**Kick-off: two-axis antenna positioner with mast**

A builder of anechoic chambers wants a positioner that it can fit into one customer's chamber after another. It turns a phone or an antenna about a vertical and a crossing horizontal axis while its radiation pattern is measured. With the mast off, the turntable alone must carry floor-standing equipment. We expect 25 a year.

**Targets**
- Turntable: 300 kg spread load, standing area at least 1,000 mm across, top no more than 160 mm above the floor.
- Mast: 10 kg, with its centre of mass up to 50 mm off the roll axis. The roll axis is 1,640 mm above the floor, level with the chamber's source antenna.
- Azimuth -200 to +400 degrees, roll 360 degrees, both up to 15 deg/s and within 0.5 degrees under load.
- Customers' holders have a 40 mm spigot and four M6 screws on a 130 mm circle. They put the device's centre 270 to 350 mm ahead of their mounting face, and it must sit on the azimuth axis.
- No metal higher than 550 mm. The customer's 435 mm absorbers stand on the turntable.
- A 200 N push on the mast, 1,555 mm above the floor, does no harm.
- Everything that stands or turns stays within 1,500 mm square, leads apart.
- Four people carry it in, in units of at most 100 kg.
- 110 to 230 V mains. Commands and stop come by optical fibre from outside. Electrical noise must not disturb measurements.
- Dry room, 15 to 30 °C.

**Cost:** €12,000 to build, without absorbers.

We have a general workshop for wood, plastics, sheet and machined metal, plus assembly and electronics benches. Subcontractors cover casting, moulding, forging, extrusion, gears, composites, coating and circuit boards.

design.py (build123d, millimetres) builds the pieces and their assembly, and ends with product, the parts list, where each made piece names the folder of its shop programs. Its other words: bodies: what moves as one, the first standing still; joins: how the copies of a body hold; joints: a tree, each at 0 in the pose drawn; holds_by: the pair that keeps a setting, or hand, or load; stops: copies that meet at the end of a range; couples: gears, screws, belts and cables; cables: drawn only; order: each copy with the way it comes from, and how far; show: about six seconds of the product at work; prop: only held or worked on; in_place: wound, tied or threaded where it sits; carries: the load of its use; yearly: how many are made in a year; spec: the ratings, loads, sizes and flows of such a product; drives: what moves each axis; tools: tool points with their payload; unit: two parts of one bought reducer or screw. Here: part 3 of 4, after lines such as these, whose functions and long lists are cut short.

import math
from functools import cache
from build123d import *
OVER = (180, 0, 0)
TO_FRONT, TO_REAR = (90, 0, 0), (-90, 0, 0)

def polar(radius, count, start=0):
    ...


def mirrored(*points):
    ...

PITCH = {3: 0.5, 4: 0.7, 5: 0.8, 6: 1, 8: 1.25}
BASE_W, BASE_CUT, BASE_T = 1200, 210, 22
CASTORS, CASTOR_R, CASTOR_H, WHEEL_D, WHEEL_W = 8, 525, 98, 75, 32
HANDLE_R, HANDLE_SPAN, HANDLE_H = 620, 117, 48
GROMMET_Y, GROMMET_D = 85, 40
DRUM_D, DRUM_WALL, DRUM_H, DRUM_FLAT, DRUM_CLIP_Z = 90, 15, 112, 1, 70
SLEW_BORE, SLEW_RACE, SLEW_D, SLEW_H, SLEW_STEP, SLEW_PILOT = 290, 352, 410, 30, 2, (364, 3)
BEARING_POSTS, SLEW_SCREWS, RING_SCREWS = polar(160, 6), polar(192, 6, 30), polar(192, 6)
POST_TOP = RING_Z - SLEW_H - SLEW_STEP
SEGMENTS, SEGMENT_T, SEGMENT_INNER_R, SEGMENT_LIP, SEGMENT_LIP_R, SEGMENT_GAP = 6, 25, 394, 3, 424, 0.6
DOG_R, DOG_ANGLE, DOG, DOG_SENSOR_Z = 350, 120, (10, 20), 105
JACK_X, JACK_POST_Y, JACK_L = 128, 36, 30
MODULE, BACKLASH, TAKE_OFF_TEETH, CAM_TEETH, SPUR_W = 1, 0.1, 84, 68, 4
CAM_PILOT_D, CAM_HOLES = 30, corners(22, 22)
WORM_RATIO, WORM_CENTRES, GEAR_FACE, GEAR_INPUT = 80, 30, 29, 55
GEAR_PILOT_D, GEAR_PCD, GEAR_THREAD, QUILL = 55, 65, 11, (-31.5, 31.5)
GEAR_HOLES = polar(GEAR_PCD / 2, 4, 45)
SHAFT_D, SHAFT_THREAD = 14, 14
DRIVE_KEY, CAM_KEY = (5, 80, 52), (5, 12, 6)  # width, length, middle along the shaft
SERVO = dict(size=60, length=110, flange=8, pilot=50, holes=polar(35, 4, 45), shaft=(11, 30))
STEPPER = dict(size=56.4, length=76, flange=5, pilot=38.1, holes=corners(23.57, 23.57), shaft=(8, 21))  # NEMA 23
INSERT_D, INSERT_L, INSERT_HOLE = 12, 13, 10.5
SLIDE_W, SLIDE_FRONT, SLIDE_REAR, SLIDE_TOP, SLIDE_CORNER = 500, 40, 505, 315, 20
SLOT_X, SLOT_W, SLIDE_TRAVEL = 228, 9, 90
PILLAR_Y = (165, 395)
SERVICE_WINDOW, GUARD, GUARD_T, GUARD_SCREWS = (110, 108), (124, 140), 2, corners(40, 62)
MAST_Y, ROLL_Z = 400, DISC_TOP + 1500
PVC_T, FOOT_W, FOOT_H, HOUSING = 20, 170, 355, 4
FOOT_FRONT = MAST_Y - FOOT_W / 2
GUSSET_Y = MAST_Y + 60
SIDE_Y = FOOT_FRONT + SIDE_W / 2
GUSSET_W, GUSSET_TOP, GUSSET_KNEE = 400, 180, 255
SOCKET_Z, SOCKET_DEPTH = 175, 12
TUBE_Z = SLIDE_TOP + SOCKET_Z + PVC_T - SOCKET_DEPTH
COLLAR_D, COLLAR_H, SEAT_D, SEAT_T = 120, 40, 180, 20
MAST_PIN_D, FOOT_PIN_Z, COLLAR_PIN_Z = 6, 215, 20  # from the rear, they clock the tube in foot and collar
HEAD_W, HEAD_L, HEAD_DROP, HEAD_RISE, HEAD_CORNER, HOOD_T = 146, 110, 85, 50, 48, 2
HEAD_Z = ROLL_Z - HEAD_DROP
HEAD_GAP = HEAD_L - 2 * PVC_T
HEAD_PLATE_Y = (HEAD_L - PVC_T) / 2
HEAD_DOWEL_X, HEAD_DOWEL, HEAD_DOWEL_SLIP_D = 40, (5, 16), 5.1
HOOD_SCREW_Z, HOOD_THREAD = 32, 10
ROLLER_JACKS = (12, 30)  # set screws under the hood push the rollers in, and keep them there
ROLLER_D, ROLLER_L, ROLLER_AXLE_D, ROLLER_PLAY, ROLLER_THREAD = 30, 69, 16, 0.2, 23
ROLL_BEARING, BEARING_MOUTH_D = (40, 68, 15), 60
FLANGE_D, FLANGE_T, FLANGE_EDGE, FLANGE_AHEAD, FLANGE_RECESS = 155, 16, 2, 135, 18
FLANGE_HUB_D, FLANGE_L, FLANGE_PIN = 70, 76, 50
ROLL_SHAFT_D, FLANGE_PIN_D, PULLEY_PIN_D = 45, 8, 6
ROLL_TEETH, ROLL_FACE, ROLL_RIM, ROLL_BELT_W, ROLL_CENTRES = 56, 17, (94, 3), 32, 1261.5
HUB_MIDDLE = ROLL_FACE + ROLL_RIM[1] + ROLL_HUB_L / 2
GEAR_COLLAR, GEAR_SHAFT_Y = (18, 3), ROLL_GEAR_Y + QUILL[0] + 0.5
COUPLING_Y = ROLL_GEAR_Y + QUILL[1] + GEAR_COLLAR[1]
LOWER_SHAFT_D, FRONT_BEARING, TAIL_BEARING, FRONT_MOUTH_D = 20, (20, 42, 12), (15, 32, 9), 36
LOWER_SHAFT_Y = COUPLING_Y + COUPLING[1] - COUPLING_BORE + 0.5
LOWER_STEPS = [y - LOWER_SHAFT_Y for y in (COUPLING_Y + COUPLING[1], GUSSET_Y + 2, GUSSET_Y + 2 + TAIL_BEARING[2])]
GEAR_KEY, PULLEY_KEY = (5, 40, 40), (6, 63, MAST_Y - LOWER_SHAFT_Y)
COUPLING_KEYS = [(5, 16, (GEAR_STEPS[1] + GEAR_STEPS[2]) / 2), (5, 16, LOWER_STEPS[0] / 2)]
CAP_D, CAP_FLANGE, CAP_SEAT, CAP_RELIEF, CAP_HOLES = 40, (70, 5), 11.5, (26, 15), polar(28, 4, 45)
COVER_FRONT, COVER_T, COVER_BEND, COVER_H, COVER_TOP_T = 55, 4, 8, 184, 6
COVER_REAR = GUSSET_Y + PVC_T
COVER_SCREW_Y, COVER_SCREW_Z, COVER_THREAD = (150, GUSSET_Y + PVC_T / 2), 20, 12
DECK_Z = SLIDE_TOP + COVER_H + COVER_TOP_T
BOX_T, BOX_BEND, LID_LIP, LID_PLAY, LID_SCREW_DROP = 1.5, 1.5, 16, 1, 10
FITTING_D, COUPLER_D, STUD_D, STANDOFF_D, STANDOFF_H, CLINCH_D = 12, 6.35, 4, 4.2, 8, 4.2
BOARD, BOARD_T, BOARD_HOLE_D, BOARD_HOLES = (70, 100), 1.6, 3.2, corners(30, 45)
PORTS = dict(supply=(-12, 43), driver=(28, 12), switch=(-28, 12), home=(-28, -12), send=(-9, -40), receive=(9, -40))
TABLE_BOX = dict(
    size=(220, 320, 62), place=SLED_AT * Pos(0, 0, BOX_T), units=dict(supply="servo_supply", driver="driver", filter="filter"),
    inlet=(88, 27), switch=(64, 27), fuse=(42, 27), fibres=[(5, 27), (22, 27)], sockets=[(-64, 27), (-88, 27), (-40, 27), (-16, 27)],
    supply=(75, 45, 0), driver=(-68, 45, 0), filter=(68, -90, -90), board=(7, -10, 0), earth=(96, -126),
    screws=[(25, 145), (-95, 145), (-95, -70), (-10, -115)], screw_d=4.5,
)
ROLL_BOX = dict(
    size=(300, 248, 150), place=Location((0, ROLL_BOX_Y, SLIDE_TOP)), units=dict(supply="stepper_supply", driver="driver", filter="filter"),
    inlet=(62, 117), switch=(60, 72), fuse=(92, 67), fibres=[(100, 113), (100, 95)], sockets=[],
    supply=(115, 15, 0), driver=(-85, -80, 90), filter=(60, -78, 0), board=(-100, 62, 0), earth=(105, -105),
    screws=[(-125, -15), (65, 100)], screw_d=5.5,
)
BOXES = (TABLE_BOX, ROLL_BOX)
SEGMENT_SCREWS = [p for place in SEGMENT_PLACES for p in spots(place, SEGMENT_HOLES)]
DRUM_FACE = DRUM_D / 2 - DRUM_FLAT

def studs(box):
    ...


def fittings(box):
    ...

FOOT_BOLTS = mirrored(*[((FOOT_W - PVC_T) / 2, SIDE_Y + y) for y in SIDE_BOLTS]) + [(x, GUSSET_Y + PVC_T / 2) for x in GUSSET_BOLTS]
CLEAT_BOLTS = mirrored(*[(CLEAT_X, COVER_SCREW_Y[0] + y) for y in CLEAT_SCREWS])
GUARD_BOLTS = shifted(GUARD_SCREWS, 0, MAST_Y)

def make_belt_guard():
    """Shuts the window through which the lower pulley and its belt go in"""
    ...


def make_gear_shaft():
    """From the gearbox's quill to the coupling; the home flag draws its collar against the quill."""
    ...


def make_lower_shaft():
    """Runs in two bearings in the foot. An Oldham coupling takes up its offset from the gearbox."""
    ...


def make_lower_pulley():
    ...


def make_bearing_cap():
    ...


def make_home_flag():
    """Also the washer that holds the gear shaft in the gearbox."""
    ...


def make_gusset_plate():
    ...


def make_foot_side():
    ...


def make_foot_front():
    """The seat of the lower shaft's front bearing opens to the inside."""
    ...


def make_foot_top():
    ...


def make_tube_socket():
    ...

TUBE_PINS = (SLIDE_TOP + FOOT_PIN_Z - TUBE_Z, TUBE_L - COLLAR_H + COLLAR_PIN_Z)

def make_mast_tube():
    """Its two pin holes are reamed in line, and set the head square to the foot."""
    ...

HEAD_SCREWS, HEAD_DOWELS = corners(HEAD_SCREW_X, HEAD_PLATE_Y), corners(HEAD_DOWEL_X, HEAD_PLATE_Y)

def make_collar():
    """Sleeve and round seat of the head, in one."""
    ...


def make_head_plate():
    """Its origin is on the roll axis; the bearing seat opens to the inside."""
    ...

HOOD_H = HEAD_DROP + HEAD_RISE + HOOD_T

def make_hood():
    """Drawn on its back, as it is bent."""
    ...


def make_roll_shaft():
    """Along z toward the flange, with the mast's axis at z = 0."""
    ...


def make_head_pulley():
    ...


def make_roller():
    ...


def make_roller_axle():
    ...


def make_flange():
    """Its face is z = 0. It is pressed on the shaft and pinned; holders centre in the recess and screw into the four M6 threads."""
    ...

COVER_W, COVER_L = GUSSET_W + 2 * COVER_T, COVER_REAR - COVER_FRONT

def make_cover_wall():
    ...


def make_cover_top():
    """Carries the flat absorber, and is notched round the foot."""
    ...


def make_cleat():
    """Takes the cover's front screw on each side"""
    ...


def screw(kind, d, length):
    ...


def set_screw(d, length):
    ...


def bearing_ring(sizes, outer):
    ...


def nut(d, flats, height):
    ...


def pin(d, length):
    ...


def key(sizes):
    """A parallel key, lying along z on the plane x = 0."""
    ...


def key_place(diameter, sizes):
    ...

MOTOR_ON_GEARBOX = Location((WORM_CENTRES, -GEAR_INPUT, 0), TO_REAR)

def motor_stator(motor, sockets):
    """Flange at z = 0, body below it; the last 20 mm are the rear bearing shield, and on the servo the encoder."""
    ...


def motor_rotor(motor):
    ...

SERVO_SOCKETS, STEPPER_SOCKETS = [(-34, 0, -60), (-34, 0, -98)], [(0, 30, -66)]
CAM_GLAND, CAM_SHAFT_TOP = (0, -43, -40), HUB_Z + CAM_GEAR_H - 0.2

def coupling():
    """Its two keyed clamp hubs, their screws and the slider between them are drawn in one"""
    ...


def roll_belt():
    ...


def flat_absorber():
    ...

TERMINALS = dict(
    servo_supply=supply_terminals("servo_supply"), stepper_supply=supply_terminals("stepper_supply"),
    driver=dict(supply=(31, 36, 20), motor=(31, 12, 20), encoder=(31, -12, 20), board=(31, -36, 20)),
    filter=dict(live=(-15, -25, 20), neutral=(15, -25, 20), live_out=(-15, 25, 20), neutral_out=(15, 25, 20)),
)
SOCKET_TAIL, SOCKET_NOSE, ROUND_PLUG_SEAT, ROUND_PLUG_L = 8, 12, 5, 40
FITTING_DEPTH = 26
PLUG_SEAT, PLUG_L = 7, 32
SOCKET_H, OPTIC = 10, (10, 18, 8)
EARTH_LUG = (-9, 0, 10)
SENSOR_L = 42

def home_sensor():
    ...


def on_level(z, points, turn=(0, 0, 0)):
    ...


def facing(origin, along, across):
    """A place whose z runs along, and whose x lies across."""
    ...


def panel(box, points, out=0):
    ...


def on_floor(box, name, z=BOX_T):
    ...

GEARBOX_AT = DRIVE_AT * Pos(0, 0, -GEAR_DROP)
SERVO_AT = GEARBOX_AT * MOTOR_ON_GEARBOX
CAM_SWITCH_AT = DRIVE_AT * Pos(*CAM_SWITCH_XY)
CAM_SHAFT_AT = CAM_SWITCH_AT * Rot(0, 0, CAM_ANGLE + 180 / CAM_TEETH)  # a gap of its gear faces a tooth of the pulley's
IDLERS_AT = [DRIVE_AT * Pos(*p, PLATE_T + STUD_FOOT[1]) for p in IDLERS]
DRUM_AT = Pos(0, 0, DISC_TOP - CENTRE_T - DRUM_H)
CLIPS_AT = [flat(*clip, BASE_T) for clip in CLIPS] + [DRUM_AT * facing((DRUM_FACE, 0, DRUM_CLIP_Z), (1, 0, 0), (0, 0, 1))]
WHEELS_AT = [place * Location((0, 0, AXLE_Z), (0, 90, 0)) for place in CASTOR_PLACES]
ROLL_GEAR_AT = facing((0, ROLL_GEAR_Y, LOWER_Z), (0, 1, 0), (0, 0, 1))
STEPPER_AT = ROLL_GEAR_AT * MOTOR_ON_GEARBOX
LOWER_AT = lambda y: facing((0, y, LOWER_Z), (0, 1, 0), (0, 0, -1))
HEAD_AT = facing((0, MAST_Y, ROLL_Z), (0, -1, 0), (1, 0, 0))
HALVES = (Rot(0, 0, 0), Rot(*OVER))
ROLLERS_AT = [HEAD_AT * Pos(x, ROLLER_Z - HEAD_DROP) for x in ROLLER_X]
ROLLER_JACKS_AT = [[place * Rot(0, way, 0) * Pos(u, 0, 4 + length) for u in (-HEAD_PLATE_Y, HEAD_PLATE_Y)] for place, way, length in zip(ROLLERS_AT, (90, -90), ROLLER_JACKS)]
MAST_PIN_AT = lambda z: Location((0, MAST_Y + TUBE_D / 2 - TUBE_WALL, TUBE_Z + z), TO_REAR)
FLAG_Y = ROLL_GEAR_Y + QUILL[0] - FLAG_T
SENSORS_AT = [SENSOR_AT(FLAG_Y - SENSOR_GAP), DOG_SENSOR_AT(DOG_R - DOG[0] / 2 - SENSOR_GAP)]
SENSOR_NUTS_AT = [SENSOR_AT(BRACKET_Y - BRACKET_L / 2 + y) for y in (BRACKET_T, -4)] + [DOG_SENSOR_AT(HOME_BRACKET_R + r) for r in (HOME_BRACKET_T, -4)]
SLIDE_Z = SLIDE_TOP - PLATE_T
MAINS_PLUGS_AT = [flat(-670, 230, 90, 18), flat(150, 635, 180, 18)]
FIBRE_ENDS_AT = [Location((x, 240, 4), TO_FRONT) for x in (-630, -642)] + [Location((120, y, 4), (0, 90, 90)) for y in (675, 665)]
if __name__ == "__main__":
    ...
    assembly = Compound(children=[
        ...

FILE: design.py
        STEPPER_AT * motor_stator(STEPPER, STEPPER_SOCKETS),  # Stepper stator-1
        STEPPER_AT * motor_rotor(STEPPER),  # Stepper rotor-1
        *[STEPPER_AT * place * screw("ISO4762", 5, 12) for place in on_level(-STEPPER["flange"], STEPPER["holes"], OVER)],  # Stepper screw
        *[place * home_sensor() for place in SENSORS_AT],  # Home sensor
        *[place * nut(8, 13, 4) for place in SENSOR_NUTS_AT],  # Sensor nut
        LOWER_AT(GEAR_SHAFT_Y) * make_gear_shaft(),  # Gear shaft-1
        LOWER_AT(COUPLING_Y) * coupling(),  # Coupling-1
        *[LOWER_AT(y) * key_place(SHAFT_D, sizes) * key(sizes) for y, sizes in zip((GEAR_SHAFT_Y, LOWER_SHAFT_Y), COUPLING_KEYS)],  # Coupling key
        LOWER_AT(LOWER_SHAFT_Y) * make_lower_shaft(),  # Lower shaft-1
        LOWER_AT(GEAR_SHAFT_Y) * key_place(SHAFT_D, GEAR_KEY) * key(GEAR_KEY),  # Gear key-1
        LOWER_AT(LOWER_SHAFT_Y) * key_place(LOWER_SHAFT_D, PULLEY_KEY) * key(PULLEY_KEY),  # Pulley key-1
        LOWER_AT(FLAG_Y) * make_home_flag(),  # Home flag-1
        LOWER_AT(FLAG_Y) * Rot(*OVER) * screw("ISO4762", 5, 12),  # Flag screw-1
        *[LOWER_AT(MAST_Y) * half * make_lower_pulley() for half in HALVES],  # Lower pulley
        *[LOWER_AT(MAST_Y) * half * key_place(LOWER_SHAFT_D, (6, 0, -HUB_MIDDLE)) * Location((PULLEY_KEY[0] + 8, 0, 0), (0, 90, 0)) * set_screw(6, 8) for half in HALVES],  # Set screw
        LOWER_AT(FOOT_FRONT + PVC_T - FRONT_BEARING[2]) * bearing_ring(FRONT_BEARING, False),  # Front inner ring-1
        LOWER_AT(FOOT_FRONT + PVC_T - FRONT_BEARING[2]) * bearing_ring(FRONT_BEARING, True),  # Front outer ring-1
        LOWER_AT(LOWER_SHAFT_Y + LOWER_STEPS[1]) * bearing_ring(TAIL_BEARING, False),  # Tail inner ring-1
        LOWER_AT(LOWER_SHAFT_Y + LOWER_STEPS[1]) * bearing_ring(TAIL_BEARING, True),  # Tail outer ring-1
        LOWER_AT(GUSSET_Y) * make_bearing_cap(),  # Bearing cap-1
        *[LOWER_AT(GUSSET_Y) * place * screw("ISO4762", 5, 20) for place in on_level(PVC_T + CAP_FLANGE[1], CAP_HOLES)],  # Cap screw
        Location((0, COVER_REAR, SLIDE_TOP), TO_FRONT) * make_gusset_plate(),  # Gusset plate-1
        *[facing((side * FOOT_W / 2, SIDE_Y, SLIDE_TOP), (-side, 0, 0), (0, -side, 0)) * make_foot_side() for side in (1, -1)],  # Foot side
        facing((0, FOOT_FRONT, SLIDE_TOP), (0, 1, 0), (-1, 0, 0)) * make_foot_front(),  # Foot front-1
        Pos(0, MAST_Y, SLIDE_TOP + SOCKET_Z) * make_tube_socket(),  # Tube socket-1
        Pos(0, MAST_Y, SLIDE_TOP + FOOT_H - PVC_T) * make_foot_top(),  # Foot top-1
        *[place * screw("ISO4762", 8, 30) for place in on_level(SLIDE_Z, FOOT_BOLTS, OVER)],  # Foot screw
        Pos(0, MAST_Y, TUBE_Z) * make_mast_tube(),  # Mast tube-1
        Pos(0, MAST_Y, HEAD_Z - SEAT_T - COLLAR_H) * make_collar(),  # Collar-1
        MAST_PIN_AT(TUBE_PINS[0]) * pin(MAST_PIN_D, 30),  # Foot pin-1
        MAST_PIN_AT(TUBE_PINS[1]) * pin(MAST_PIN_D, 10),  # Collar pin-1
        *[Pos(0, MAST_Y) * place * pin(*HEAD_DOWEL) for place in on_level(HEAD_Z - HEAD_DOWEL[1] / 2, HEAD_DOWELS)],  # Head dowel
        *[HEAD_AT * Rot(0, turn, 0) * Pos(0, 0, -HEAD_L / 2) * make_head_plate() for turn in (180, 0)],  # Head plate
        *[Pos(0, MAST_Y) * place * screw("ISO4762", 6, 35) for place in on_level(HEAD_Z - SEAT_T, HEAD_SCREWS, OVER)],  # Head screw
        *[HEAD_AT * Rot(0, turn, 0) * Pos(0, 0, HEAD_GAP / 2) * bearing_ring(ROLL_BEARING, False) for turn in (0, 180)],  # Roll inner ring
        *[HEAD_AT * Rot(0, turn, 0) * Pos(0, 0, HEAD_GAP / 2) * bearing_ring(ROLL_BEARING, True) for turn in (0, 180)],  # Roll outer ring
        HEAD_AT * make_roll_shaft(),  # Roll shaft-1
        *[HEAD_AT * half * make_head_pulley() for half in HALVES],  # Head pulley
        *[HEAD_AT * half * Location((-30, 0, -HUB_MIDDLE), (0, 90, 0)) * pin(PULLEY_PIN_D, 60) for half in HALVES],  # Pulley pin
        HEAD_AT * Pos(0, 0, FLANGE_AHEAD) * make_flange(),  # Flange-1
        HEAD_AT * Location((-34, 0, FLANGE_AHEAD - FLANGE_PIN), (0, 90, 0)) * pin(FLANGE_PIN_D, 68),  # Flange pin-1
        *[place * Pos(0, 0, -HEAD_GAP / 2) * make_roller_axle() for place in ROLLERS_AT],  # Roller axle
        *[place * Pos(0, 0, -ROLLER_L / 2) * make_roller() for place in ROLLERS_AT],  # Roller
        *[place * Rot(0, turn, 0) * Pos(0, 0, HEAD_L / 2) * screw("ISO4762", 8, 40) for turn in (0, 180) for place in ROLLERS_AT],  # Roller screw
        *[place * set_screw(5, ROLLER_JACKS[0]) for place in ROLLER_JACKS_AT[0]],  # Short roller jack
        *[place * set_screw(5, ROLLER_JACKS[1]) for place in ROLLER_JACKS_AT[1]],  # Long roller jack
        HEAD_AT * Pos(0, 0, -ROLL_BELT_W / 2) * roll_belt(),  # Roll belt-1
        Pos(0, MAST_Y, SLIDE_Z - GUARD_T) * make_belt_guard(),  # Belt guard-1
        *[place * screw("ISO7380", 5, 8) for place in on_level(SLIDE_Z - GUARD_T, GUARD_BOLTS, OVER)],  # Guard screw
        Location((0, MAST_Y, HEAD_Z + HOOD_H), OVER) * make_hood(),  # Hood-1
        *[Location((side * (HEAD_W / 2 + HOOD_T), MAST_Y + y, HEAD_Z + HOOD_SCREW_Z), (0, side * 90, 0)) * screw("ISO7045", 4, 10) for side in (1, -1) for y in (-HEAD_PLATE_Y, HEAD_PLATE_Y)],  # Hood screw
        *[facing((side * GUSSET_W / 2, COVER_SCREW_Y[0], SLIDE_TOP), (-side, 0, 0), (0, -side, 0)) * make_cleat() for side in (1, -1)],  # Cleat
        *[place * screw("ISO4762", 5, 20) for place in on_level(SLIDE_Z, CLEAT_BOLTS, OVER)],  # Cleat screw
        Pos(0, COVER_FRONT, SLIDE_TOP) * make_cover_wall(),  # Cover wall-1
        Pos(0, COVER_FRONT, SLIDE_TOP + COVER_H) * make_cover_top(),  # Cover top-1
        *[Location((side * COVER_W / 2, y, SLIDE_TOP + COVER_SCREW_Z), (0, side * 90, 0)) * screw("ISO7045", 5, 14) for side in (1, -1) for y in COVER_SCREW_Y],  # Cover screw
        Pos(0, GUSSET_Y, DECK_Z) * flat_absorber(),  # Flat absorber-1
    ])


# ---- Wiring

def point(place, x=0, y=0, z=0):
    return (place * Pos(x, y, z)).position


def lead(d, finish, *runs, bend=None):
    """A cable along runs (body, corner, corner, ...), with every corner rounded."""
    way = [(body, Vector(p)) for body, *points in runs for p in points]
    ways = [(b - a).normalized() for (_, a), (_, b) in zip(way, way[1:])]
    through = [(*way[0], ways[0])]
    for (body, p), come, go in zip(way[1:], ways, ways[1:]):
        cut = (bend or 3.3 * d) * math.tan(math.radians(come.get_angle(go)) / 2)
        through += [(body, p - come * cut, come), (body, p + go * cut, go)] if cut > 0.5 else [(body, p, go)]
    through.append((*way[-1], ways[-1]))
    return {"d": d, "finish": finish, "through": [[body, [round(v, 2) for v in p], [round(v, 3) for v in go]] for body, p, go in through]}


def terminal(box, name, pole):
    return point(on_floor(box, name), *TERMINALS[box["units"][name]][pole])


def port(box, name):
    return point(on_floor(box, "board", STANDOFF_H + BOARD_T), *PORTS[name], SOCKET_H)


def raised(box, p, height):
    return Vector(p.X, p.Y, box["place"].position.Z + height)


def arch(box, a, b, height, *via):
    return a, *[raised(box, p, height) for p in (a, *via, b)], b


def inward(box, spot, *depths, dx=0, dz=0):
    """Points on the axis of a panel fitting, at depths behind the panel."""
    return [point(box["place"], spot[0] + dx, depth - box["size"][1] / 2, spot[1] + dz) for depth in depths]

def box_wiring(box, body, over):
    """Mains, rails, signals and fibres inside a box; the wires cross at the height over."""
    inlet, switch, fuse, end = box["inlet"], box["switch"], box["fuse"], FITTING_DEPTH
    way = math.copysign(1, fuse[0] - switch[0])
    lug = lambda dy: point(box["place"] * Pos(*box["earth"], BOX_T), EARTH_LUG[0], dy, EARTH_LUG[2])
    drop = lambda start, to, height: (*start, raised(box, start[-1], height), raised(box, to, height), to)
    earth = inward(box, inlet, SOCKET_TAIL, 17, dz=-1.8)
    past_gearbox = lambda *points: [point(box["place"], *p) for p in points if box is ROLL_BOX]
    wires = [
        (2, "brown plastic", (*inward(box, inlet, SOCKET_TAIL, end + 12, dx=1.8 * way, dz=0.6), *inward(box, switch, end + 12, end, dx=-2.5 * way))),
        (2, "brown plastic", (*inward(box, switch, end, end + 9, dx=2.5 * way), *inward(box, fuse, end + 9, end, dx=-2.5 * way))),
        (2, "brown plastic", drop(inward(box, fuse, end, end + 12, dx=2.5 * way), terminal(box, "filter", "live"), over)),
        (2, "blue plastic", drop(inward(box, inlet, SOCKET_TAIL, end + 4, dx=-1.8 * way, dz=0.6), terminal(box, "filter", "neutral"), over + 4)),
        (2, "green plastic", (*earth, raised(box, lug(-1.5), 18), lug(-1.5))),
        (2, "green plastic", arch(box, lug(1.5), terminal(box, "supply", "earth"), over - 6)),
        (2, "brown plastic", arch(box, terminal(box, "filter", "live_out"), terminal(box, "supply", "live"), 36)),
        (2, "blue plastic", arch(box, terminal(box, "filter", "neutral_out"), terminal(box, "supply", "neutral"), 39)),
        (5.5, "grey plastic", arch(box, terminal(box, "supply", "driver"), terminal(box, "driver", "supply"), 48, *past_gearbox((75, -56)))),
        (3, "grey plastic", arch(box, terminal(box, "supply", "board"), port(box, "supply"), 42, *past_gearbox((70, -48), (-58, -48)))),
        (3.5, "grey plastic", arch(box, port(box, "driver"), terminal(box, "driver", "board"), 42)),
    ]
    cables = [lead(d, finish, (body, *points)) for d, finish, points in wires]
    for spot, name, finish in zip(box["fibres"], ("send", "receive"), ("red plastic", "black plastic")):
        mouth = lambda ahead, up=0: point(on_floor(box, "board", STANDOFF_H + BOARD_T) * Pos(*PORTS[name]), 0, -OPTIC[1] / 2 - ahead, OPTIC[2] / 2 + up)
        across = [mouth(22, 35)] if box is ROLL_BOX else []
        cables.append(lead(FIBRE_D, finish, (body, *inward(box, spot, 16, 45), *across, mouth(22), mouth(0)), bend=15))
    return cables


def to_device(d, spot, to, height, lane, *outside):
    """From a terminal in the turntable's box to a socket in its panel; and from the plug, screened, back along the box."""
    inside = (to, raised(TABLE_BOX, to, height), raised(TABLE_BOX, inward(TABLE_BOX, spot, 85)[0], height), *inward(TABLE_BOX, spot, 45, SOCKET_TAIL))
    tail, turn, side = -ROUND_PLUG_SEAT - ROUND_PLUG_L, -64 - lane, -120 - lane
    back = inward(TABLE_BOX, spot, tail, turn) + inward(TABLE_BOX, (side, spot[1]), turn) + inward(TABLE_BOX, (side, 4), 300 - lane)
    return [lead(d, "dark grey plastic", ("base", *points)) for points in (inside, (*back, *outside))]


def in_clip(clip, offset, d):
    return [point(CLIPS_AT[clip], offset, along, d / 2 + 0.1) for along in (-25, 25)]


def to_floor(offset, d, plug):
    """From the outer clip round the handle, over the edge of the base, to a plug on the floor."""
    return (*in_clip(1, offset, d), (562 + offset, 378, BASE_T + 4), (490 + offset, 490, BASE_T + 6), (440 + offset, 600, 12), (380, plug.Y, plug.Z), plug)


def table_lead(d, finish, start, plug):
    """Out from the panel, over the edge of the base, to a plug on the floor."""
    return lead(d, finish, ("base", start, (plug.X, start.Y, start.Z), (plug.X, start.Y + 110, plug.Z), plug), bend=25)


def round_axis(start, end, step=30):
    """Points from start to end, each (radius, angle, z), clockwise round the azimuth axis."""
    count = round((start[1] - end[1]) / step)
    rows = [[a + (b - a) * k / count for a, b in zip(start, end)] for k in range(count + 1)]
    return [(*polar(r, 1, angle)[0], z) for r, angle, z in rows]


def roll_lead(d, finish, start, offset, side, plug):
    """Down from the roll unit's panel with slack for the slide, through the centre plate to the clip on the drum, round the well and out under the clip on the base."""
    high, low = DRUM_AT.position.Z + DRUM_CLIP_Z + offset, BASE_T + 6 + offset
    hang = [start, start - Vector(0, 30, 0), (side + 30, 18, 290), (side + 20, 130, 235)]
    centre = [(side, GROMMET_Y, 185), (side, GROMMET_Y, high), (DRUM_FACE + d / 2 + 0.1, 55, high), *in_clip(2, offset, d)]
    drum = round_axis((SPIRAL[0], -60, high - 12), (SPIRAL[0], -180, low + 10))
    well = round_axis((SPIRAL[0], -210, low), (SPIRAL[1], 90 - 360 * SPIRAL_TURNS, low))
    return lead(d, finish, ("mast", *hang), ("table", *centre, *drum), ("base", *well, (112, 82, low), *in_clip(0, offset, d), *to_floor(offset, d, plug)), bend=22)


# 1.7 m of lead lies between the two clips. It is against the wall at -270 and tight on the drum at +475 degrees of azimuth, by bending alone.
SPIRAL, SPIRAL_TURNS = (60, 131), 3
MAINS_D, FIBRE_D = 6.5, 2.2
servo_power, servo_encoder = [point(SERVO_AT, x - 8, y, z) for x, y, z in SERVO_SOCKETS]
stepper_power = point(STEPPER_AT, *STEPPER_SOCKETS[0]) - Vector(0, 8, 0)
cam_leads = point(CAM_SWITCH_AT, *CAM_GLAND)
sensor_tail = lambda k, beyond=0: point(SENSORS_AT[k], 0, 0, -SENSOR_L - beyond)
inlet_tail = lambda box: inward(box, box["inlet"], -ROUND_PLUG_SEAT - ROUND_PLUG_L)[0]
plug_tail = lambda place: point(place, 0, 0, PLUG_L)
stepper_terminal, home_port = terminal(ROLL_BOX, "driver", "motor"), port(ROLL_BOX, "home")

# Each unit has its own lead for 110 to 230 V (3 x 0.75 mm2): M12 inlet > switch > slow 4 A fuse > filter > supply, with earth on a stud in the box.
# The 3 m mains leads and the fibres to the controller are drawn short
# The insulated terminals of supplies, drivers and filters are drawn in one with their cases
# The roll unit's lead is of polyurethane for drag chains. It and the two fibres are laid with the turntable, and plug into the roll unit's panel.
# The flat braided sleeve and glass-fibre spring strip that make one band of them in the well are left off
# 48 V, 7.3 A, from the servo supply: servo driver (2 x 1.5 mm2) and the turntable's control board (0.1 A).
#   Its four leads are screened, and each screen ends all round in a metal plug at the panel; the plugs are keyed differently.
#   Servo: held to its rated 6 A, which gives the gearbox's 20 N m, from the servo driver by the 6 mm lead (4 x 1.0 mm2); its encoder by the 5 mm lead to the same driver.
#   Cam switch: by the 4.5 mm lead to the board's switch socket. Two normally closed contacts each sink 10 mA from one of the driver's
#     limit inputs to 0 V, so an open contact or a broken lead bars that direction, and the table can be driven back.
#     The third contact tells the first turn from the second.
#   Home sensor: 5 V, 10 mA, by the 3 mm lead to the board's home socket; it sees the dog at azimuth 0.
# 24 V, 4.2 A, from the stepper supply: stepper driver and the roll unit's control board (0.1 A).
#   Stepper: set to 1.4 A a phase, which gives the gearbox's 20 N m, from the stepper driver by the 5 mm lead (4 x 0.5 mm2).
#   Home sensor: 5 V, 10 mA, by the 3 mm lead to the board's home socket.
# 5 V, 0.5 A, from each board's converter: microcontroller, fibre transmitter and receiver; step, direction and enable by the 3.5 mm lead.
# The fibres are of multi-core polymer, which bends to a radius of 10 mm.
# Stop button: on the controller, which is left out. It darkens both fibres, and on each board a transistor that the light holds on
#   then breaks the driver's enable, whatever the microcontroller does. Both worms hold without power, so there is no brake.
cables = [
    *box_wiring(TABLE_BOX, "base", 48),
    *box_wiring(ROLL_BOX, "mast", 46),
    *to_device(6, TABLE_BOX["sockets"][0], terminal(TABLE_BOX, "driver", "motor"), 56, 6, (-238, servo_power.Y, servo_power.Z), servo_power),
    *to_device(5, TABLE_BOX["sockets"][1], terminal(TABLE_BOX, "driver", "encoder"), 48, 0, (-232, servo_encoder.Y, servo_encoder.Z), servo_encoder),
    *to_device(4.5, TABLE_BOX["sockets"][2], port(TABLE_BOX, "switch"), 55, 12, (-244, 345, 26), (cam_leads.X, 345, 26), cam_leads - Vector(0, 40, 0), cam_leads),
    *to_device(3, TABLE_BOX["sockets"][3], port(TABLE_BOX, "home"), 48, 16, (-248, 230, 34), raised(TABLE_BOX, sensor_tail(1, 15), 10), sensor_tail(1, 15), sensor_tail(1)),
    lead(5, "dark grey plastic", ("mast", stepper_terminal, Vector(stepper_terminal.X, stepper_terminal.Y, stepper_power.Z), stepper_power - Vector(0, 35, 0), stepper_power)),
    lead(3, "dark grey plastic", ("mast", sensor_tail(0), sensor_tail(0, 18), point(ROLL_BOX["place"], -28, -66, 54), raised(ROLL_BOX, home_port, 54), home_port)),
    table_lead(MAINS_D, "black rubber", inlet_tail(TABLE_BOX), point(MAINS_PLUGS_AT[0])),
    table_lead(FIBRE_D, "black plastic", plug_tail(panel(TABLE_BOX, TABLE_BOX["fibres"], PLUG_SEAT)[0]), plug_tail(FIBRE_ENDS_AT[0])),
    table_lead(FIBRE_D, "black plastic", plug_tail(panel(TABLE_BOX, TABLE_BOX["fibres"], PLUG_SEAT)[1]), plug_tail(FIBRE_ENDS_AT[1])),
    roll_lead(FIBRE_D, "black plastic", plug_tail(panel(ROLL_BOX, ROLL_BOX["fibres"], PLUG_SEAT)[0]), 4.6, 4.5, plug_tail(FIBRE_ENDS_AT[2])),
    roll_lead(FIBRE_D, "black plastic", plug_tail(panel(ROLL_BOX, ROLL_BOX["fibres"], PLUG_SEAT)[1]), 2.1, -4.5, plug_tail(FIBRE_ENDS_AT[3])),
    roll_lead(MAINS_D, "black rubber", inlet_tail(ROLL_BOX), -2.5, 0, point(MAINS_PLUGS_AT[1])),
]


# ---- The product

def made(name, material, finish, **more):
    return {name: {"folder": name.lower().replace(" ", "_"), "material": material, "finish": finish, **more}}


def bought(what, *names, **more):
    return {name: {"bought": what, **more} for name in names}


def plastic_screw(d, length, kind, *names):
    return bought(f"polyamide {kind} screw M{d}x{length}", *names, material="PA6-GF30", finish="white plastic", threads=[thread(True, d, (0, 0, 0), (0, 0, -length))])


def connector(what, socket_name, plug_name, finish):
    return {
        **bought(f"M12 panel connector, {what}", socket_name, material="brass", finish="chrome", grams=18, threads=[thread(True, FITTING_D, (0, 0, 0), (0, 0, -SOCKET_TAIL), 1.5), thread(True, FITTING_D, (0, 0, 3), (0, 0, SOCKET_NOSE), 1)]),
        **bought(f"M12 cable plug, {what}", plug_name, material="brass", finish=finish, grams=22, threads=[thread(False, FITTING_D, (0, 0, 0), (0, 0, SOCKET_NOSE - ROUND_PLUG_SEAT), 1)]),
    }


def thread(male, d, start, end, pitch=None):
    return {"male": male, "d": d, "pitch": pitch or PITCH[d], "from": [round(v, 2) for v in start], "to": [round(v, 2) for v in end]}


def tapped_holes(d, points, z0, z1, place=Location()):
    return [thread(False, d, point(place, x, y, z0), point(place, x, y, z1)) for x, y in points]


def gearbox_threads(motor):
    return tapped_holes(6, GEAR_HOLES, GEAR_FACE, GEAR_FACE - GEAR_THREAD) + tapped_holes(5, motor["holes"], 0, 8, MOTOR_ON_GEARBOX)


def copies(name, last, first=1):
    return [f"{name}-{k}" for k in range(first, last + 1)]


def one(*names):
    return [f"{name}-1" for name in names]


def put(names, way, travel):
    return {"put": [names] if isinstance(names, str) else names, "from": list(way), "travel": travel}


def hinge(name, on, place, **more):
    return {"name": name, "type": "hinge", "on": on, "moves": name, "at": list(point(place)), "axis": [round(v, 6) for v in point(place, 0, 0, 1) - point(place)], **more}


def pose(azimuth, roll, seconds):
    wheels = {f"castor {k}": -azimuth * 2 * CASTOR_R / WHEEL_D for k in range(1, CASTORS + 1)}
    return {"move": {"azimuth": azimuth, "roll": roll, **wheels}, "seconds": seconds}


ABOVE, BELOW, FRONT, REAR, RIGHT, LEFT = (0, 0, 1), (0, 0, -1), (0, -1, 0), (0, 1, 0), (1, 0, 0), (-1, 0, 0)
PLYWOOD, WHITE, GREY, BLUE, FOAM = "#d9a066 varnish", "#f2ece4 plastic", "grey plastic", "#12309c plastic", "#a3cdea paint"
ALUMINIUM, SHEET, STEEL, TURNING_STEEL = "aluminium 6061-T6", "aluminium 5052-H32", "mild steel S235", "free-cutting steel 11SMnPb30"
SLEWING_RING, CASTOR = "slewing ring bearing 290 x 410 x 32, sealed", "fixed castor 75 x 32, 98 high, polyamide wheel, 200 kg"
AZIMUTH_GEARBOX, ROLL_GEARBOX = "worm gearbox size 030, 80:1, 60 mm servo flange", "worm gearbox size 030, 80:1, NEMA 23 flange, backlash under 10 arcmin"
SERVO_MOTOR, STEPPER_MOTOR = "synchronous servo motor 48 V 200 W 0.64 N m with encoder", "stepper motor NEMA 23, 24 V 2.8 A 1.9 N m"
CAM_SWITCH = "geared cam limit switch 50:1, three NC contacts, shaft on ball bearings"


def box_copies(k):
    """The fittings of the turntable's box (0) or of the roll unit's (1)."""
    count = lambda box: {
        "Stud": len(studs(box)), "Stud nut": len(studs(box)), "Standoff": 4, "Board screw": 4, "Clinch nut": 4, "Lid screw": 4,
        "Panel nut": len(fittings(box)), "Fibre coupler": 2, "Coupler nut": 2,
        **dict.fromkeys(("Mains filter", "Earth terminal", "Control board", *BOARD_PARTS, "Mains inlet", "Mains coupler", "Mains switch", "Fuse holder", "Red fibre plug", "Black fibre plug"), 1),
    }
    before = {name: n * k for name, n in count(TABLE_BOX).items()}
    return {name: copies(name, before[name] + n, before[name] + 1) for name, n in count(BOXES[k]).items()}


def shielding(k):
    """The gasket and the corner tapes of a box."""
    name = ("Table", "Roll")[k]
    return f"{name} gasket-1", copies(f"{name} corner tape", 4)


def box_steps(k, tray, units, sockets, out):
    """Fitting out a box whose panel faces the way out."""
    c, back, right = box_copies(k), [-v for v in out], (-out[1], out[0], 0)
    gasket, tapes = shielding(k)
    return [
        {"put": [tray]},
        put(c["Stud"] + c["Standoff"], BELOW, 15),
        put(c["Clinch nut"][:2], [-v for v in right], 8), put(c["Clinch nut"][2:], right, 8),
        put([gasket, *tapes], ABOVE, 160),
        put(units + c["Mains filter"] + c["Earth terminal"], ABOVE, 170), put(c["Stud nut"], ABOVE, 20),
        {"group": f"board {k + 1}", "steps": [{"put": c["Control board"]}, put([c[name][0] for name in BOARD_PARTS], ABOVE, 15)]},
        put(f"@board {k + 1}", ABOVE, 170), put(c["Board screw"], ABOVE, 15),
        put(sockets + c["Mains inlet"] + c["Mains switch"] + c["Fuse holder"] + c["Fibre coupler"], out, 35),
        put(c["Panel nut"] + c["Coupler nut"], back, 28),
    ]


def box_plugs(k):
    return [box_copies(k)[name][0] for name in ("Mains coupler", "Red fibre plug", "Black fibre plug")]


def box_joins(k, tray):
    c, (gasket, tapes) = box_copies(k), shielding(k)
    return [
        *[[name, tray, "press"] for name in c["Stud"] + c["Standoff"] + c["Clinch nut"]], *[[name, tray, "glue"] for name in (gasket, *tapes)],
        *[[c[name][0], c["Control board"][0], "solder"] for name in BOARD_PARTS],
    ]


BOARD_PARTS = ("Supply socket", "Driver socket", "Switch socket", "Home socket", "Fibre transmitter", "Fibre receiver")
DOG_WAY = (*polar(1, 1, DOG_ANGLE)[0], 0)
WRAPPED_SEGMENT = "Tooth segment-5"
ABSORBERS = [name for count in ("three", "four", "five") for name in copies(f"Absorber row of {count}", 2)]

product = {
    "name": "Roll-over-azimuth antenna positioner",
    "yearly": 25,
    "pieces": {
        **made("Base plate", "plywood", PLYWOOD), **made("Disc", "plywood", PLYWOOD), **made("Sole", "plywood", PLYWOOD),
        **made("Belt ring", SHEET, "aluminium"), **made("Tooth segment", "PVC", GREY), **made("Cam gear", "acetal (POM)", WHITE), **made("Home bracket", STEEL, "zinc steel"),
        **made("Cable drum", "PVC", GREY), **made("Well wall", "ABS", BLUE), **made("Castor shim", "galvanised steel DX51D", "zinc steel"), **made("Drive post", TURNING_STEEL, "zinc steel"),
        **made("Track", "galvanised steel DX51D", "zinc steel"), **made("Centre plate", SHEET, "aluminium"),
        **made("Post", TURNING_STEEL, "zinc steel"), **made("Drive plate", STEEL, "zinc steel"), **made("Drive shaft", "steel C45", "blackened steel"),
        **made("Drive pulley", ALUMINIUM, "aluminium"), **made("Idler", ALUMINIUM, "aluminium"), **made("Idler stud", TURNING_STEEL, "blackened steel"),
        **made("Gearbox shim", STEEL, "zinc steel"), **made("Drive fence", STEEL, "zinc steel"), **made("Box sled", SHEET, "aluminium"),
        **made("Table box", SHEET, "aluminium"), **made("Table lid", SHEET, "aluminium"), **made("Roll box", SHEET, "aluminium"), **made("Roll lid", SHEET, "aluminium"),
        **made("Control board", "FR4", "green plastic"),
        **made("Pillar", TURNING_STEEL, "zinc steel"), **made("Slide plate", STEEL, "#47474c paint"), **made("Gearbox bracket", STEEL, "zinc steel"),
        **made("Pillar bar", STEEL, "zinc steel"), **made("Gear shaft", "steel C45", "blackened steel"),
        **made("Lower shaft", "steel C45", "blackened steel"), **made("Lower pulley", ALUMINIUM, "aluminium"), **made("Bearing cap", ALUMINIUM, "aluminium"),
        **made("Home flag", STEEL, "zinc steel"), **made("Belt guard", "galvanised steel DX51D", "zinc steel"),
        **made("Gusset plate", "PVC", WHITE), **made("Foot side", "PVC", WHITE), **made("Foot front", "PVC", WHITE), **made("Foot top", "PVC", BLUE),
        **made("Tube socket", "PVC", WHITE), **made("Collar", "PVC", WHITE), **made("Head plate", "PVC", WHITE),
        **made("Mast tube", "phenolic laminate", "#0c4aa6 paint"),
        **made("Roll shaft", "phenolic laminate", "#d8c9a3 plastic"), **made("Roller axle", "phenolic laminate", "#d8c9a3 plastic"),
        **made("Head pulley", "acetal (POM)", WHITE), **made("Flange", "acetal (POM)", WHITE), **made("Roller", "acetal (POM)", WHITE),
        **made("Hood", "ABS", BLUE), **made("Cover wall", "ABS", BLUE), **made("Cover top", "ABS", BLUE), **made("Cleat", "PVC", WHITE),

        **bought("bow handle, 117 mm centres, M6", "Handle", material="PA6-GF30", finish="black plastic", grams=70, threads=tapped_holes(6, mirrored((HANDLE_SPAN / 2, 0)), 0, 16)),
        **bought(CASTOR, "Castor fork", material="steel", finish="zinc steel", grams=380), **bought(CASTOR, "Castor wheel", material="PA6", finish="white plastic", grams=110),
        **bought(SLEWING_RING, "Slewing inner ring", material="steel", finish="steel", grams=7400),
        **bought(SLEWING_RING, "Slewing outer ring", material="steel", finish="steel", grams=7600, threads=tapped_holes(8, SLEW_SCREWS + RING_SCREWS, SLEW_H, SLEW_H - 22)),
        **bought(AZIMUTH_GEARBOX, "Azimuth gearbox", material="aluminium", finish="#4f77a8 paint", grams=850, threads=gearbox_threads(SERVO)),
        **bought(AZIMUTH_GEARBOX, "Azimuth worm wheel", material="bronze", finish="bronze", grams=260), **bought(AZIMUTH_GEARBOX, "Azimuth worm", material="steel", finish="steel", grams=110),
        **bought(ROLL_GEARBOX, "Roll gearbox", material="aluminium", finish="#4f77a8 paint", grams=850, threads=gearbox_threads(STEPPER)),
        **bought(ROLL_GEARBOX, "Roll worm wheel", material="bronze", finish="bronze", grams=260), **bought(ROLL_GEARBOX, "Roll worm", material="steel", finish="steel", grams=110),
        **bought(SERVO_MOTOR, "Servo stator", material="steel", finish="black paint", grams=800), **bought(SERVO_MOTOR, "Servo rotor", material="steel", finish="steel", grams=300),
        **bought(STEPPER_MOTOR, "Stepper stator", material="steel", finish="black paint", grams=800), **bought(STEPPER_MOTOR, "Stepper rotor", material="steel", finish="steel", grams=280),
        **bought(CAM_SWITCH, "Cam switch", material="aluminium", finish="yellow paint", grams=380, threads=tapped_holes(5, CAM_HOLES, 0, -10)),
        **bought(CAM_SWITCH, "Cam switch shaft", material="steel", finish="steel", grams=60, threads=tapped_holes(5, [(0, 0)], CAM_SHAFT_TOP, CAM_SHAFT_TOP - SHAFT_THREAD)),
        **bought("toothed belt HTD 2800-8M-20, endless, glass cords", "Azimuth belt", material="rubber", finish="black rubber", grams=320),
        **bought("toothed belt 32 T5 2805, endless, aramid cords", "Roll belt", material="rubber", finish="black rubber", grams=180),
        **bought("Oldham coupling 50 x 60, 30 N m, free of backlash, clamp hubs, bores 14 with keyways, 1 mm offset", "Coupling", material="aluminium", finish="aluminium", grams=210),
        **bought("BEARING 6201", "Idler inner ring", "Idler outer ring"), **bought("BEARING 6002", "Tail inner ring", "Tail outer ring"), **bought("BEARING 6004", "Front inner ring", "Front outer ring"),
        **bought("all-ceramic ball bearing 40 x 68 x 15, silicon nitride", "Roll inner ring", "Roll outer ring", material="ceramic", finish="dark grey plastic", grams=40),
        **bought("power supply 110-230 V to 48 V 7.3 A", "Servo supply", material="aluminium", finish="aluminium", grams=680),
        **bought("power supply 110-230 V to 24 V 4.2 A", "Stepper supply", material="aluminium", finish="aluminium", grams=450),
        **bought("servo driver 48 V, 8 A, 20 A peak", "Servo driver", material="aluminium", finish="black paint", grams=320),
        **bought("stepper driver 24 V 4.2 A", "Stepper driver", material="aluminium", finish="black paint", grams=280),
        **bought("mains filter 250 V 6 A", "Mains filter", material="steel", finish="zinc steel", grams=120),
        **bought("toggle switch 250 V 6 A", "Mains switch", material="brass", finish="chrome", grams=20, threads=[thread(True, FITTING_D, (0, 0, 0), (0, 0, -9), 1.5)]),
        **bought("fuse holder with slow fuse 5 x 20, 250 V 4 A", "Fuse holder", material="PBT-GF30 V0", finish="black plastic", grams=8, threads=[thread(True, FITTING_D, (0, 0, 0), (0, 0, -9), 1.5)]),
        **connector("S-coded, 2 poles and earth, 630 V 12 A", "Mains inlet", "Mains coupler", "black plastic"),
        **connector("screened, T-coded, 4 poles, 63 V 12 A", "Motor socket", "Motor plug", "chrome"), **connector("screened, for signals, 30 V 2 A", "Signal socket", "Signal plug", "chrome"),
        **bought("conductive foam gasket strip 10 x 1.5, self-adhesive", "Table gasket", "Roll gasket", material="foam", finish="grey fabric"),
        **bought("copper shielding tape 20 wide, conductive adhesive", "Table corner tape", "Roll corner tape", material="copper", finish="copper"),
        **bought("lock nut M12x1.5", "Panel nut", material="brass", finish="chrome", threads=[thread(False, FITTING_D, (0, 0, 0), (0, 0, 4), 1.5)]),
        **bought("FSMA bulkhead coupler with fibre tail", "Fibre coupler", material="brass", finish="chrome", threads=[thread(True, COUPLER_D, (0, 0, a), (0, 0, b), 0.706) for a, b in ((0, -9), (2.5, 11))]),
        **bought("FSMA panel nut 1/4-36", "Coupler nut", material="brass", finish="chrome", threads=[thread(False, COUPLER_D, (0, 0, 0), (0, 0, 2.5), 0.706)]),
        **bought("FSMA fibre plug, red boot", "Red fibre plug", material="brass", finish="red plastic", grams=4, threads=[thread(False, COUPLER_D, (0, 0, 0), (0, 0, 4), 0.706)]),
        **bought("FSMA fibre plug, black boot", "Black fibre plug", material="brass", finish="black plastic", grams=4, threads=[thread(False, COUPLER_D, (0, 0, 0), (0, 0, 4), 0.706)]),
        **bought("mains plug CEE 7/7, 250 V 16 A", "Mains plug", material="PVC", finish="black plastic", grams=45),
        **bought("earth terminal, ring M4", "Earth terminal", material="brass", finish="brass"),
        **bought("JST XH header with plug, 2 poles", "Supply socket", material="PA6", finish="white plastic"),
        **bought("JST XH header with plug, 8 poles", "Driver socket", material="PA6", finish="white plastic"),
        **bought("JST XH header with plug, 4 poles", "Switch socket", material="PA6", finish="white plastic"),
        **bought("JST XH header with plug, 3 poles", "Home socket", material="PA6", finish="white plastic"),
        **bought("fibre transmitter AFBR-1624Z, 5 V", "Fibre transmitter", material="PBT-GF30", finish="grey plastic"),
        **bought("fibre receiver AFBR-2624Z, 5 V", "Fibre receiver", material="PBT-GF30", finish="blue plastic"),
        **bought("grommet 40 x 32", "Grommet", material="rubber", finish="black rubber"), **bought("cable saddle clamp 24 x 7, rubber-lined", "Cable clip", material="PA6", finish="black plastic"),
        # The absorbers belong to the chamber; the positioner only carries them.
        **{f"Absorber row of {word}": {"bought": f"pyramid absorber, 435 high, row of {count}", "material": "foam", "finish": FOAM, "grams": 230 * count, "prop": True} for word, count in (("three", 3), ("four", 4), ("five", 5))},
        **bought("flat absorber 60 thick, cut to size", "Flat absorber", material="foam", finish="#b4cadb paint", grams=1100, prop=True),

        **bought("ISO10642 M6x35", "Handle screw"), **bought("ISO10642 M8x40", "Post screw", "Disc screw"), **bought("ISO10642 M8x25", "Pillar screw"),
        **bought("ISO10642 M6x20", "Azimuth gearbox screw", "Slide handle screw"), **bought("ISO10642 M5x16", "Cam switch screw"),
        **bought("ISO10642 M4x16", "Segment screw", "Dog screw", "Drum screw"), **bought("ISO7380 M8x16", "Belt ring screw"), **bought(f"ISO4026 M5x{JACK_L}", "Jack screw"),
        **bought("ISO4762 M8x35", "Slewing ring screw", "Sole screw"), **bought("ISO4762 M8x30", "Foot screw"), **bought("ISO4762 M8x25", "Clamp screw"),
        **bought("ISO4762 M6x8", "Earth screw"), **bought("ISO4762 M5x20", "Cap screw", "Cleat screw"), **bought("ISO4762 M5x16", "Servo screw"),
        **bought("ISO4762 M4x14", "Bracket screw"), **bought("ISO4762 M6x14", "Roll gearbox screw"), **bought("ISO4017 M8x12", "Sled bolt"), **bought("ISO7045 M4x10", "Fence screw"),
        **bought("ISO4762 M5x12", "Stepper screw", "Flag screw"), **bought("ISO4017 M8x25", "Drive plate bolt"), **bought("ISO4026 M6x8", "Set screw"),
        **bought("ISO7380 M5x12", "Pulley screw"), **bought("ISO7380 M5x8", "Roll box screw", "Guard screw"), **bought("ISO7380 M6x35", "Idler screw"),
        **bought("ISO7045 M3x6", "Board screw", "Lid screw"), **bought("TAPPING 5.5x22", "Castor screw"), **bought("TAPPING 4.2x19", "Clip screw", "Home bracket screw"),
        **bought("WOOD 3x16", "Centre plate screw"),
        **bought("ISO7089 M8", "Drive plate washer", "Clamp washer"), **bought("ISO7089 M6", "Earth washer"),
        **bought("wide washer ISO 7093 6", "Pulley washer", "Idler washer", material="steel", finish="zinc steel"),
        **bought("wide washer ISO 7093 8", "Sole washer", "Slide washer", material="steel", finish="zinc steel"),
        **bought("screw-in glide M8, head 24 x 2", "Glide", material="PA6", finish="black plastic", threads=[thread(True, 8, (0, 0, 0), (0, 0, -15))]),
        **bought("round steel spacer M4, 10 x 20", "Home dog", material="steel", finish="zinc steel", threads=[thread(False, 4, (0, 0, DOG[1]), (0, 0, 0))]),
        **bought("STUD M4x12", "Stud", "Sled stud"), **bought("ISO4032 M4", "Stud nut", "Sled nut"), **bought("STANDOFF M3x8", "Standoff"), **bought("CLINCH M3", "Clinch nut"),
        **bought("inductive proximity sensor M8, 2 mm range, 5 V, NPN", "Home sensor", material="brass", finish="chrome", grams=15, threads=[thread(True, 8, (0, 0, 0), (0, 0, -36), 1)]),
        **bought("ISO4035 M8x1", "Sensor nut"),
        **bought("screw-in insert for wood M8 x 13", "Insert", "Base insert", material="steel", finish="zinc steel", threads=[thread(True, INSERT_D, (0, 0, INSERT_L), (0, 0, 0), -3), thread(False, 8, (0, 0, INSERT_L), (0, 0, 0))]),
        **bought("beech dowel 8 x 24", "Dowel", material="beech", finish="beech"),
        **{name: {"bought": f"parallel key DIN 6885 {w} x {w} x {length}", "material": "steel C45", "finish": "steel"} for name, (w, length, _) in (("Drive key", DRIVE_KEY), ("Cam switch key", CAM_KEY), ("Gear key", GEAR_KEY), ("Coupling key", COUPLING_KEYS[0]), ("Pulley key", PULLEY_KEY))},
        **plastic_screw(6, 35, "cap", "Head screw"), **plastic_screw(8, 40, "cap", "Roller screw"), **plastic_screw(4, 10, "pan head", "Hood screw"), **plastic_screw(5, 14, "pan head", "Cover screw"),
        **plastic_screw(5, ROLLER_JACKS[0], "set", "Short roller jack"), **plastic_screw(5, ROLLER_JACKS[1], "set", "Long roller jack"),
        **{name: {"bought": f"knurled pin of glass-filled polyamide {size}", "material": "PA6-GF30", "finish": "#d8c9a3 plastic"} for name, size in (("Head dowel", "5 x 16"), ("Pulley pin", "6 x 60"), ("Flange pin", "8 x 68"), ("Foot pin", "6 x 30"), ("Collar pin", "6 x 10"))},
    },
    "bodies": {
        "base": ["Base plate-1"],
        "table": [
            *one("Disc", "Track", "Belt ring", "Home dog", "Dog screw", "Slewing outer ring", "Centre plate", "Grommet", "Cable drum", "Sole"), *ABSORBERS,
            *copies("Segment screw", len(SEGMENT_SCREWS)), *copies("Drum screw", 3), "Cable clip-3", *copies("Clip screw", 6, 5),
            *[copy for name in ("Dowel", "Pillar bar", "Glide") for copy in copies(name, 2)],
            *[copy for name in ("Insert", "Centre plate screw", "Sole washer", "Sole screw", "Slide washer", "Clamp washer", "Clamp screw") for copy in copies(name, 4)],
            *[copy for name in ("Tooth segment", "Belt ring screw", "Disc screw", "Pillar", "Pillar screw") for copy in copies(name, 6)],
        ],
        "mast": [
            *one("Slide plate", "Earth washer", "Earth screw", "Roll box", "Roll lid", "Roll gasket", "Stepper supply", "Stepper driver", "Gearbox bracket", "Roll gearbox", "Stepper stator", "Home sensor"),
            *one("Front outer ring", "Tail outer ring", "Bearing cap", "Gusset plate", "Foot front", "Foot top", "Tube socket", "Mast tube", "Collar", "Foot pin", "Collar pin"),
            *one("Roll belt", "Belt guard", "Hood", "Cover wall", "Cover top", "Flat absorber"), "Handle-5",
            *[copy for names in box_copies(1).values() for copy in names], *copies("Foot screw", 6), *copies("Roll corner tape", 4),
            *[copy for name in ("Roll box screw", "Slide handle screw", "Sensor nut", "Foot side", "Head plate", "Roll outer ring", "Roller axle", "Short roller jack", "Long roller jack", "Cleat") for copy in copies(name, 2)],
            *[copy for name in ("Bracket screw", "Roll gearbox screw", "Stepper screw", "Cap screw", "Head dowel", "Head screw", "Roller screw", "Hood screw", "Cleat screw", "Cover screw", "Guard screw") for copy in copies(name, 4)],
        ],
        "roll": [*one("Roll shaft", "Flange", "Flange pin"), *[copy for name in ("Head pulley", "Pulley pin", "Roll inner ring") for copy in copies(name, 2)]],
        "lower shaft": [
            *one("Lower shaft", "Gear shaft", "Coupling", "Gear key", "Pulley key", "Home flag", "Flag screw", "Front inner ring", "Tail inner ring", "Roll worm wheel"),
            *[copy for name in ("Coupling key", "Lower pulley", "Set screw") for copy in copies(name, 2)],
        ],
        "stepper": one("Stepper rotor", "Roll worm"),
        "drive shaft": one("Drive shaft", "Drive key", "Drive pulley", "Pulley washer", "Pulley screw", "Azimuth worm wheel"),
        "servo": one("Servo rotor", "Azimuth worm"),
        "cam shaft": [*one("Cam switch shaft", "Cam switch key", "Cam gear"), "Pulley washer-2", "Pulley screw-2"],
        **{f"idler {k}": [f"Idler-{k}", f"Idler outer ring-{k}"] for k in (1, 2)},
        **{f"roller {k}": [f"Roller-{k}"] for k in (1, 2)},
        **{f"castor {k}": [f"Castor wheel-{k}"] for k in range(1, CASTORS + 1)},
    },
    # The screws in the shaft ends, idlers, segments and the pillars' feet, and the set screws, go in with thread locker, which has no join here
    "joins": [
        # Studs, standoffs and nuts in the sheet are self-clinching; their knurled heads are left off
        *box_joins(0, "Table box-1"), *box_joins(1, "Roll box-1"), *[[stud, "Box sled-1", "press"] for stud in copies("Sled stud", 4)],
        *[[f"Idler outer ring-{k}", f"Idler-{k}", "press"] for k in (1, 2)],
        ["Track-1", "Disc-1", "glue"], ["Grommet-1", "Centre plate-1", "snap"],
        *[[dowel, "Sole-1", "glue"] for dowel in copies("Dowel", 2)], ["Well wall-1", "Base plate-1", "glue"],
        *[[row, "Disc-1", "rests"] for row in ABSORBERS], ["Flat absorber-1", "Cover top-1", "rests"],
        # Foot and cover are solvent-bonded; the tube goes in with slow epoxy, and is pinned while that is open
        *[[side, other, "glue"] for side in copies("Foot side", 2) for other in one("Gusset plate", "Foot front", "Foot top", "Tube socket")],
        *[["Mast tube-1", other, "glue"] for other in one("Tube socket", "Foot top", "Collar")], ["Cover top-1", "Cover wall-1", "glue"],
        *[[dowel, "Collar-1", "press"] for dowel in copies("Head dowel", 4)],
        *[[f"Roll inner ring-{k}", "Roll shaft-1", "press"] for k in (1, 2)], *[[f"Roll outer ring-{k}", f"Head plate-{k}", "press"] for k in (1, 2)],
        # The knurls of the pins are left off
        *[[name, "Roll shaft-1", "press"] for name in (*copies("Pulley pin", 2), "Flange pin-1", "Flange-1")], ["Foot pin-1", "Gusset plate-1", "press"], ["Collar pin-1", "Collar-1", "press"],
        ["Tail inner ring-1", "Lower shaft-1", "press"], ["Front outer ring-1", "Foot front-1", "press"],
    ],
    "joints": [
        {"name": "azimuth", "type": "hinge", "on": "base", "moves": "table", "at": [0, 0, POST_TOP + SLEW_H / 2], "axis": ABOVE, "range": [-200, 400]},
        {"name": "offset", "type": "slide", "on": "table", "moves": "mast", "at": [SLOT_X, PILLAR_Y[0], SLIDE_Z], "axis": REAR, "range": [0, SLIDE_TRAVEL], "holds_by": ["Clamp washer-1", "Slide plate-1"]},
        hinge("roll", "mast", HEAD_AT, range=[-180, 180]),
        hinge("lower shaft", "mast", ROLL_GEAR_AT), hinge("stepper", "mast", STEPPER_AT),
        hinge("drive shaft", "base", GEARBOX_AT), hinge("servo", "base", SERVO_AT), hinge("cam shaft", "base", CAM_SWITCH_AT),
        *[hinge(f"idler {k}", "base", place) for k, place in enumerate(IDLERS_AT, 1)],
        *[hinge(f"roller {k}", "mast", place) for k, place in enumerate(ROLLERS_AT, 1)],
        *[hinge(f"castor {k}", "base", place) for k, place in enumerate(WHEELS_AT, 1)],
    ],
    "stops": [{"joint": "offset", "at": 0, "between": ["Slide plate-1", "Clamp screw-3"]}, {"joint": "offset", "at": SLIDE_TRAVEL, "between": ["Slide plate-1", "Clamp screw-1"]}],
    # Idlers and rollers run on the back of their belts
    "couples": [
        {"follows": "drive shaft", "drive": "azimuth", "between": ["Drive pulley-1", WRAPPED_SEGMENT], "belt": "Azimuth belt-1"},
        {"follows": "servo", "drive": "drive shaft", "ratio": WORM_RATIO, "between": ["Azimuth worm-1", "Azimuth worm wheel-1"], "unit": True},
        {"follows": "cam shaft", "drive": "drive shaft", "ratio": -TAKE_OFF_TEETH / CAM_TEETH, "between": ["Cam gear-1", "Drive pulley-1"]},
        *[{"follows": f"idler {k}", "drive": "azimuth", "between": [f"Idler-{k}", WRAPPED_SEGMENT], "belt": "Azimuth belt-1", "crossed": True} for k in (1, 2)],
        {"follows": "lower shaft", "drive": "roll", "between": ["Lower pulley-1", "Head pulley-1"], "belt": "Roll belt-1"},
        {"follows": "stepper", "drive": "lower shaft", "ratio": WORM_RATIO, "between": ["Roll worm-1", "Roll worm wheel-1"], "unit": True},
        *[{"follows": f"roller {k}", "drive": "roll", "between": [f"Roller-{k}", "Head pulley-1"], "belt": "Roll belt-1", "crossed": True} for k in (1, 2)],
    ],
    # The gearbox is rated 13 N m, 20 at peak; 0.64 N m of either motor gives that through 80:1 at 40 %. The azimuth belt multiplies it by 15 at 90 %.
    "drives": [
        {"joint": "azimuth", "by": ["Servo stator-1", "Servo rotor-1"], "rated": 175, "peak": 270, "speed": 15, "brake": False},
        {"joint": "roll", "by": ["Stepper stator-1", "Stepper rotor-1"], "rated": 12, "peak": 19, "speed": 15, "brake": False},
    ],
    "tools": [{"on": "Flange-1", "at": [0, MAST_Y - FLANGE_AHEAD, ROLL_Z], "payload_kg": 10}],
    "carries": [{"on": ["Flange-1"], "newtons": 100}, {"on": ["Disc-1"], "newtons": 2950}],  # 10 kg on the flange, 300 kg on the disc
    "cables": cables,
    "order": [
        {"put": ["Base plate-1"]},
        put(copies("Post", 6) + copies("Drive post", 4) + copies("Handle", 4) + ["Well wall-1"], ABOVE, 30), put(copies("Post screw", 10) + copies("Handle screw", 8), BELOW, 45),
        put(one("Slewing inner ring", "Slewing outer ring"), ABOVE, 40), put(copies("Slewing ring screw", 6), ABOVE, 50),
        {"group": "azimuth drive", "steps": [
            {"put": ["Drive plate-1"]},
            put("Gearbox shim-1", BELOW, 10), put(one("Azimuth gearbox", "Azimuth worm wheel", "Azimuth worm"), BELOW, 20), put(copies("Azimuth gearbox screw", 4), ABOVE, 25),
            put(one("Servo stator", "Servo rotor"), FRONT, 60), put(copies("Servo screw", 4), FRONT, 120),
            {"group": "keyed drive shaft", "steps": [{"put": ["Drive shaft-1"]}, put("Drive key-1", RIGHT, 10)]}, put("@keyed drive shaft", BELOW, 105),
            {"group": "keyed cam switch", "steps": [{"put": one("Cam switch", "Cam switch shaft")}, {"put": ["Cam switch key-1"], "path": [list(point(CAM_SHAFT_AT, 3.5) - point(CAM_SHAFT_AT)), [0, 0, 20]]}]},
            put("@keyed cam switch", BELOW, 30), put(copies("Cam switch screw", 4), ABOVE, 25),
            put("Cam gear-1", ABOVE, 20), put("Drive pulley-1", ABOVE, 40), put(copies("Pulley washer", 2), ABOVE, 15), put(copies("Pulley screw", 2), ABOVE, 25),
            put(copies("Idler stud", 2), ABOVE, 30),
            *[step for k in (1, 2) for step in (
                {"group": f"idler on its bearing {k}", "steps": [{"put": [f"Idler-{k}"]}, put([f"Idler inner ring-{k}", f"Idler outer ring-{k}"], BELOW, 20)]},
                put(f"@idler on its bearing {k}", ABOVE, 30))],
            put(copies("Idler washer", 2), ABOVE, 15), put(copies("Idler screw", 2), ABOVE, 40),
        ]},
        put("@azimuth drive", ABOVE, 110), put(copies("Drive plate washer", 4), ABOVE, 15), put(copies("Drive plate bolt", 4), ABOVE, 30),
        put(copies("Base insert", 2) + copies("Cable clip", 2) + copies("Castor shim", CASTORS) + ["Home bracket-1"], ABOVE, 20), put(copies("Clip screw", 4) + copies("Home bracket screw", 2), ABOVE, 25),
        put("Sensor nut-3", ABOVE, 20), put("Home sensor-2", [-v for v in DOG_WAY], 40), put("Sensor nut-4", [-v for v in DOG_WAY], 25),
        *[put([f"Castor fork-{k}", f"Castor wheel-{k}"], ABOVE, 110) for k in range(1, CASTORS + 1)], put(copies("Castor screw", 4 * CASTORS), ABOVE, 25),
        {"group": "belt wheel", "steps": [
            {"put": ["Belt ring-1"]}, put(copies("Tooth segment", SEGMENTS) + ["Home dog-1"], BELOW, 20), put(copies("Segment screw", len(SEGMENT_SCREWS)) + ["Dog screw-1"], ABOVE, 20),
        ]},
        put("@belt wheel", ABOVE, 40), put(copies("Belt ring screw", 6), ABOVE, 20),
        {"put": ["Azimuth belt-1"], "in_place": "wound"},  # from above, with the drive plate pushed in; the jack screws tension it, and then the plate's bolts are tightened
        put(copies("Jack screw", 2), REAR, 30), put("Drive fence-1", REAR, 190), put(copies("Fence screw", 2), REAR, 15),
        {"group": "drawer", "steps": [
            {"put": ["Box sled-1"]}, put(copies("Sled stud", 4), BELOW, 15),
            {"group": "turntable box", "steps": box_steps(0, "Table box-1", one("Servo supply", "Servo driver"), ["Motor socket-1", *copies("Signal socket", 3)], LEFT)},
            put("@turntable box", ABOVE, 20), put(copies("Sled nut", 4), ABOVE, 80),
            put("Table lid-1", ABOVE, 40), put(copies("Lid screw", 2), FRONT, 8), put(copies("Lid screw", 4, 3), REAR, 8),
        ]},
        put("@drawer", LEFT, 400), put(copies("Sled bolt", 2), ABOVE, 14), put(["Motor plug-1", *copies("Signal plug", 3), *box_plugs(0)], LEFT, 15),
        {"group": "disc", "steps": [{"put": ["Disc-1"]}, put("Track-1", BELOW, 20), put(copies("Insert", 4), ABOVE, 45)]},
        put("@disc", ABOVE, 60), put(copies("Disc screw", 6), ABOVE, 45),
        {"group": "centre", "steps": [
            {"put": ["Centre plate-1"]}, put("Grommet-1", ABOVE, 12), put("Cable drum-1", BELOW, 20), put(copies("Drum screw", 3), ABOVE, 20),
            put("Cable clip-3", RIGHT, 15), put(copies("Clip screw", 6, 5), RIGHT, 25),
        ]},
        put("@centre", ABOVE, 130), put(copies("Centre plate screw", 4), ABOVE, 20),
        {"group": "stand", "steps": [
            {"put": ["Sole-1"]}, put(copies("Pillar bar", 2) + copies("Dowel", 2), BELOW, 15), put(copies("Pillar", 6), ABOVE, 20), put(copies("Pillar screw", 6), BELOW, 30), put(copies("Glide", 2), ABOVE, 20),
        ]},
        put("@stand", ABOVE, 30), put(copies("Sole washer", 4), ABOVE, 10), put(copies("Sole screw", 4), ABOVE, 40), put(copies("Slide washer", 4), ABOVE, 10),
        {"group": "roll unit", "steps": [
            {"put": ["Slide plate-1"]},
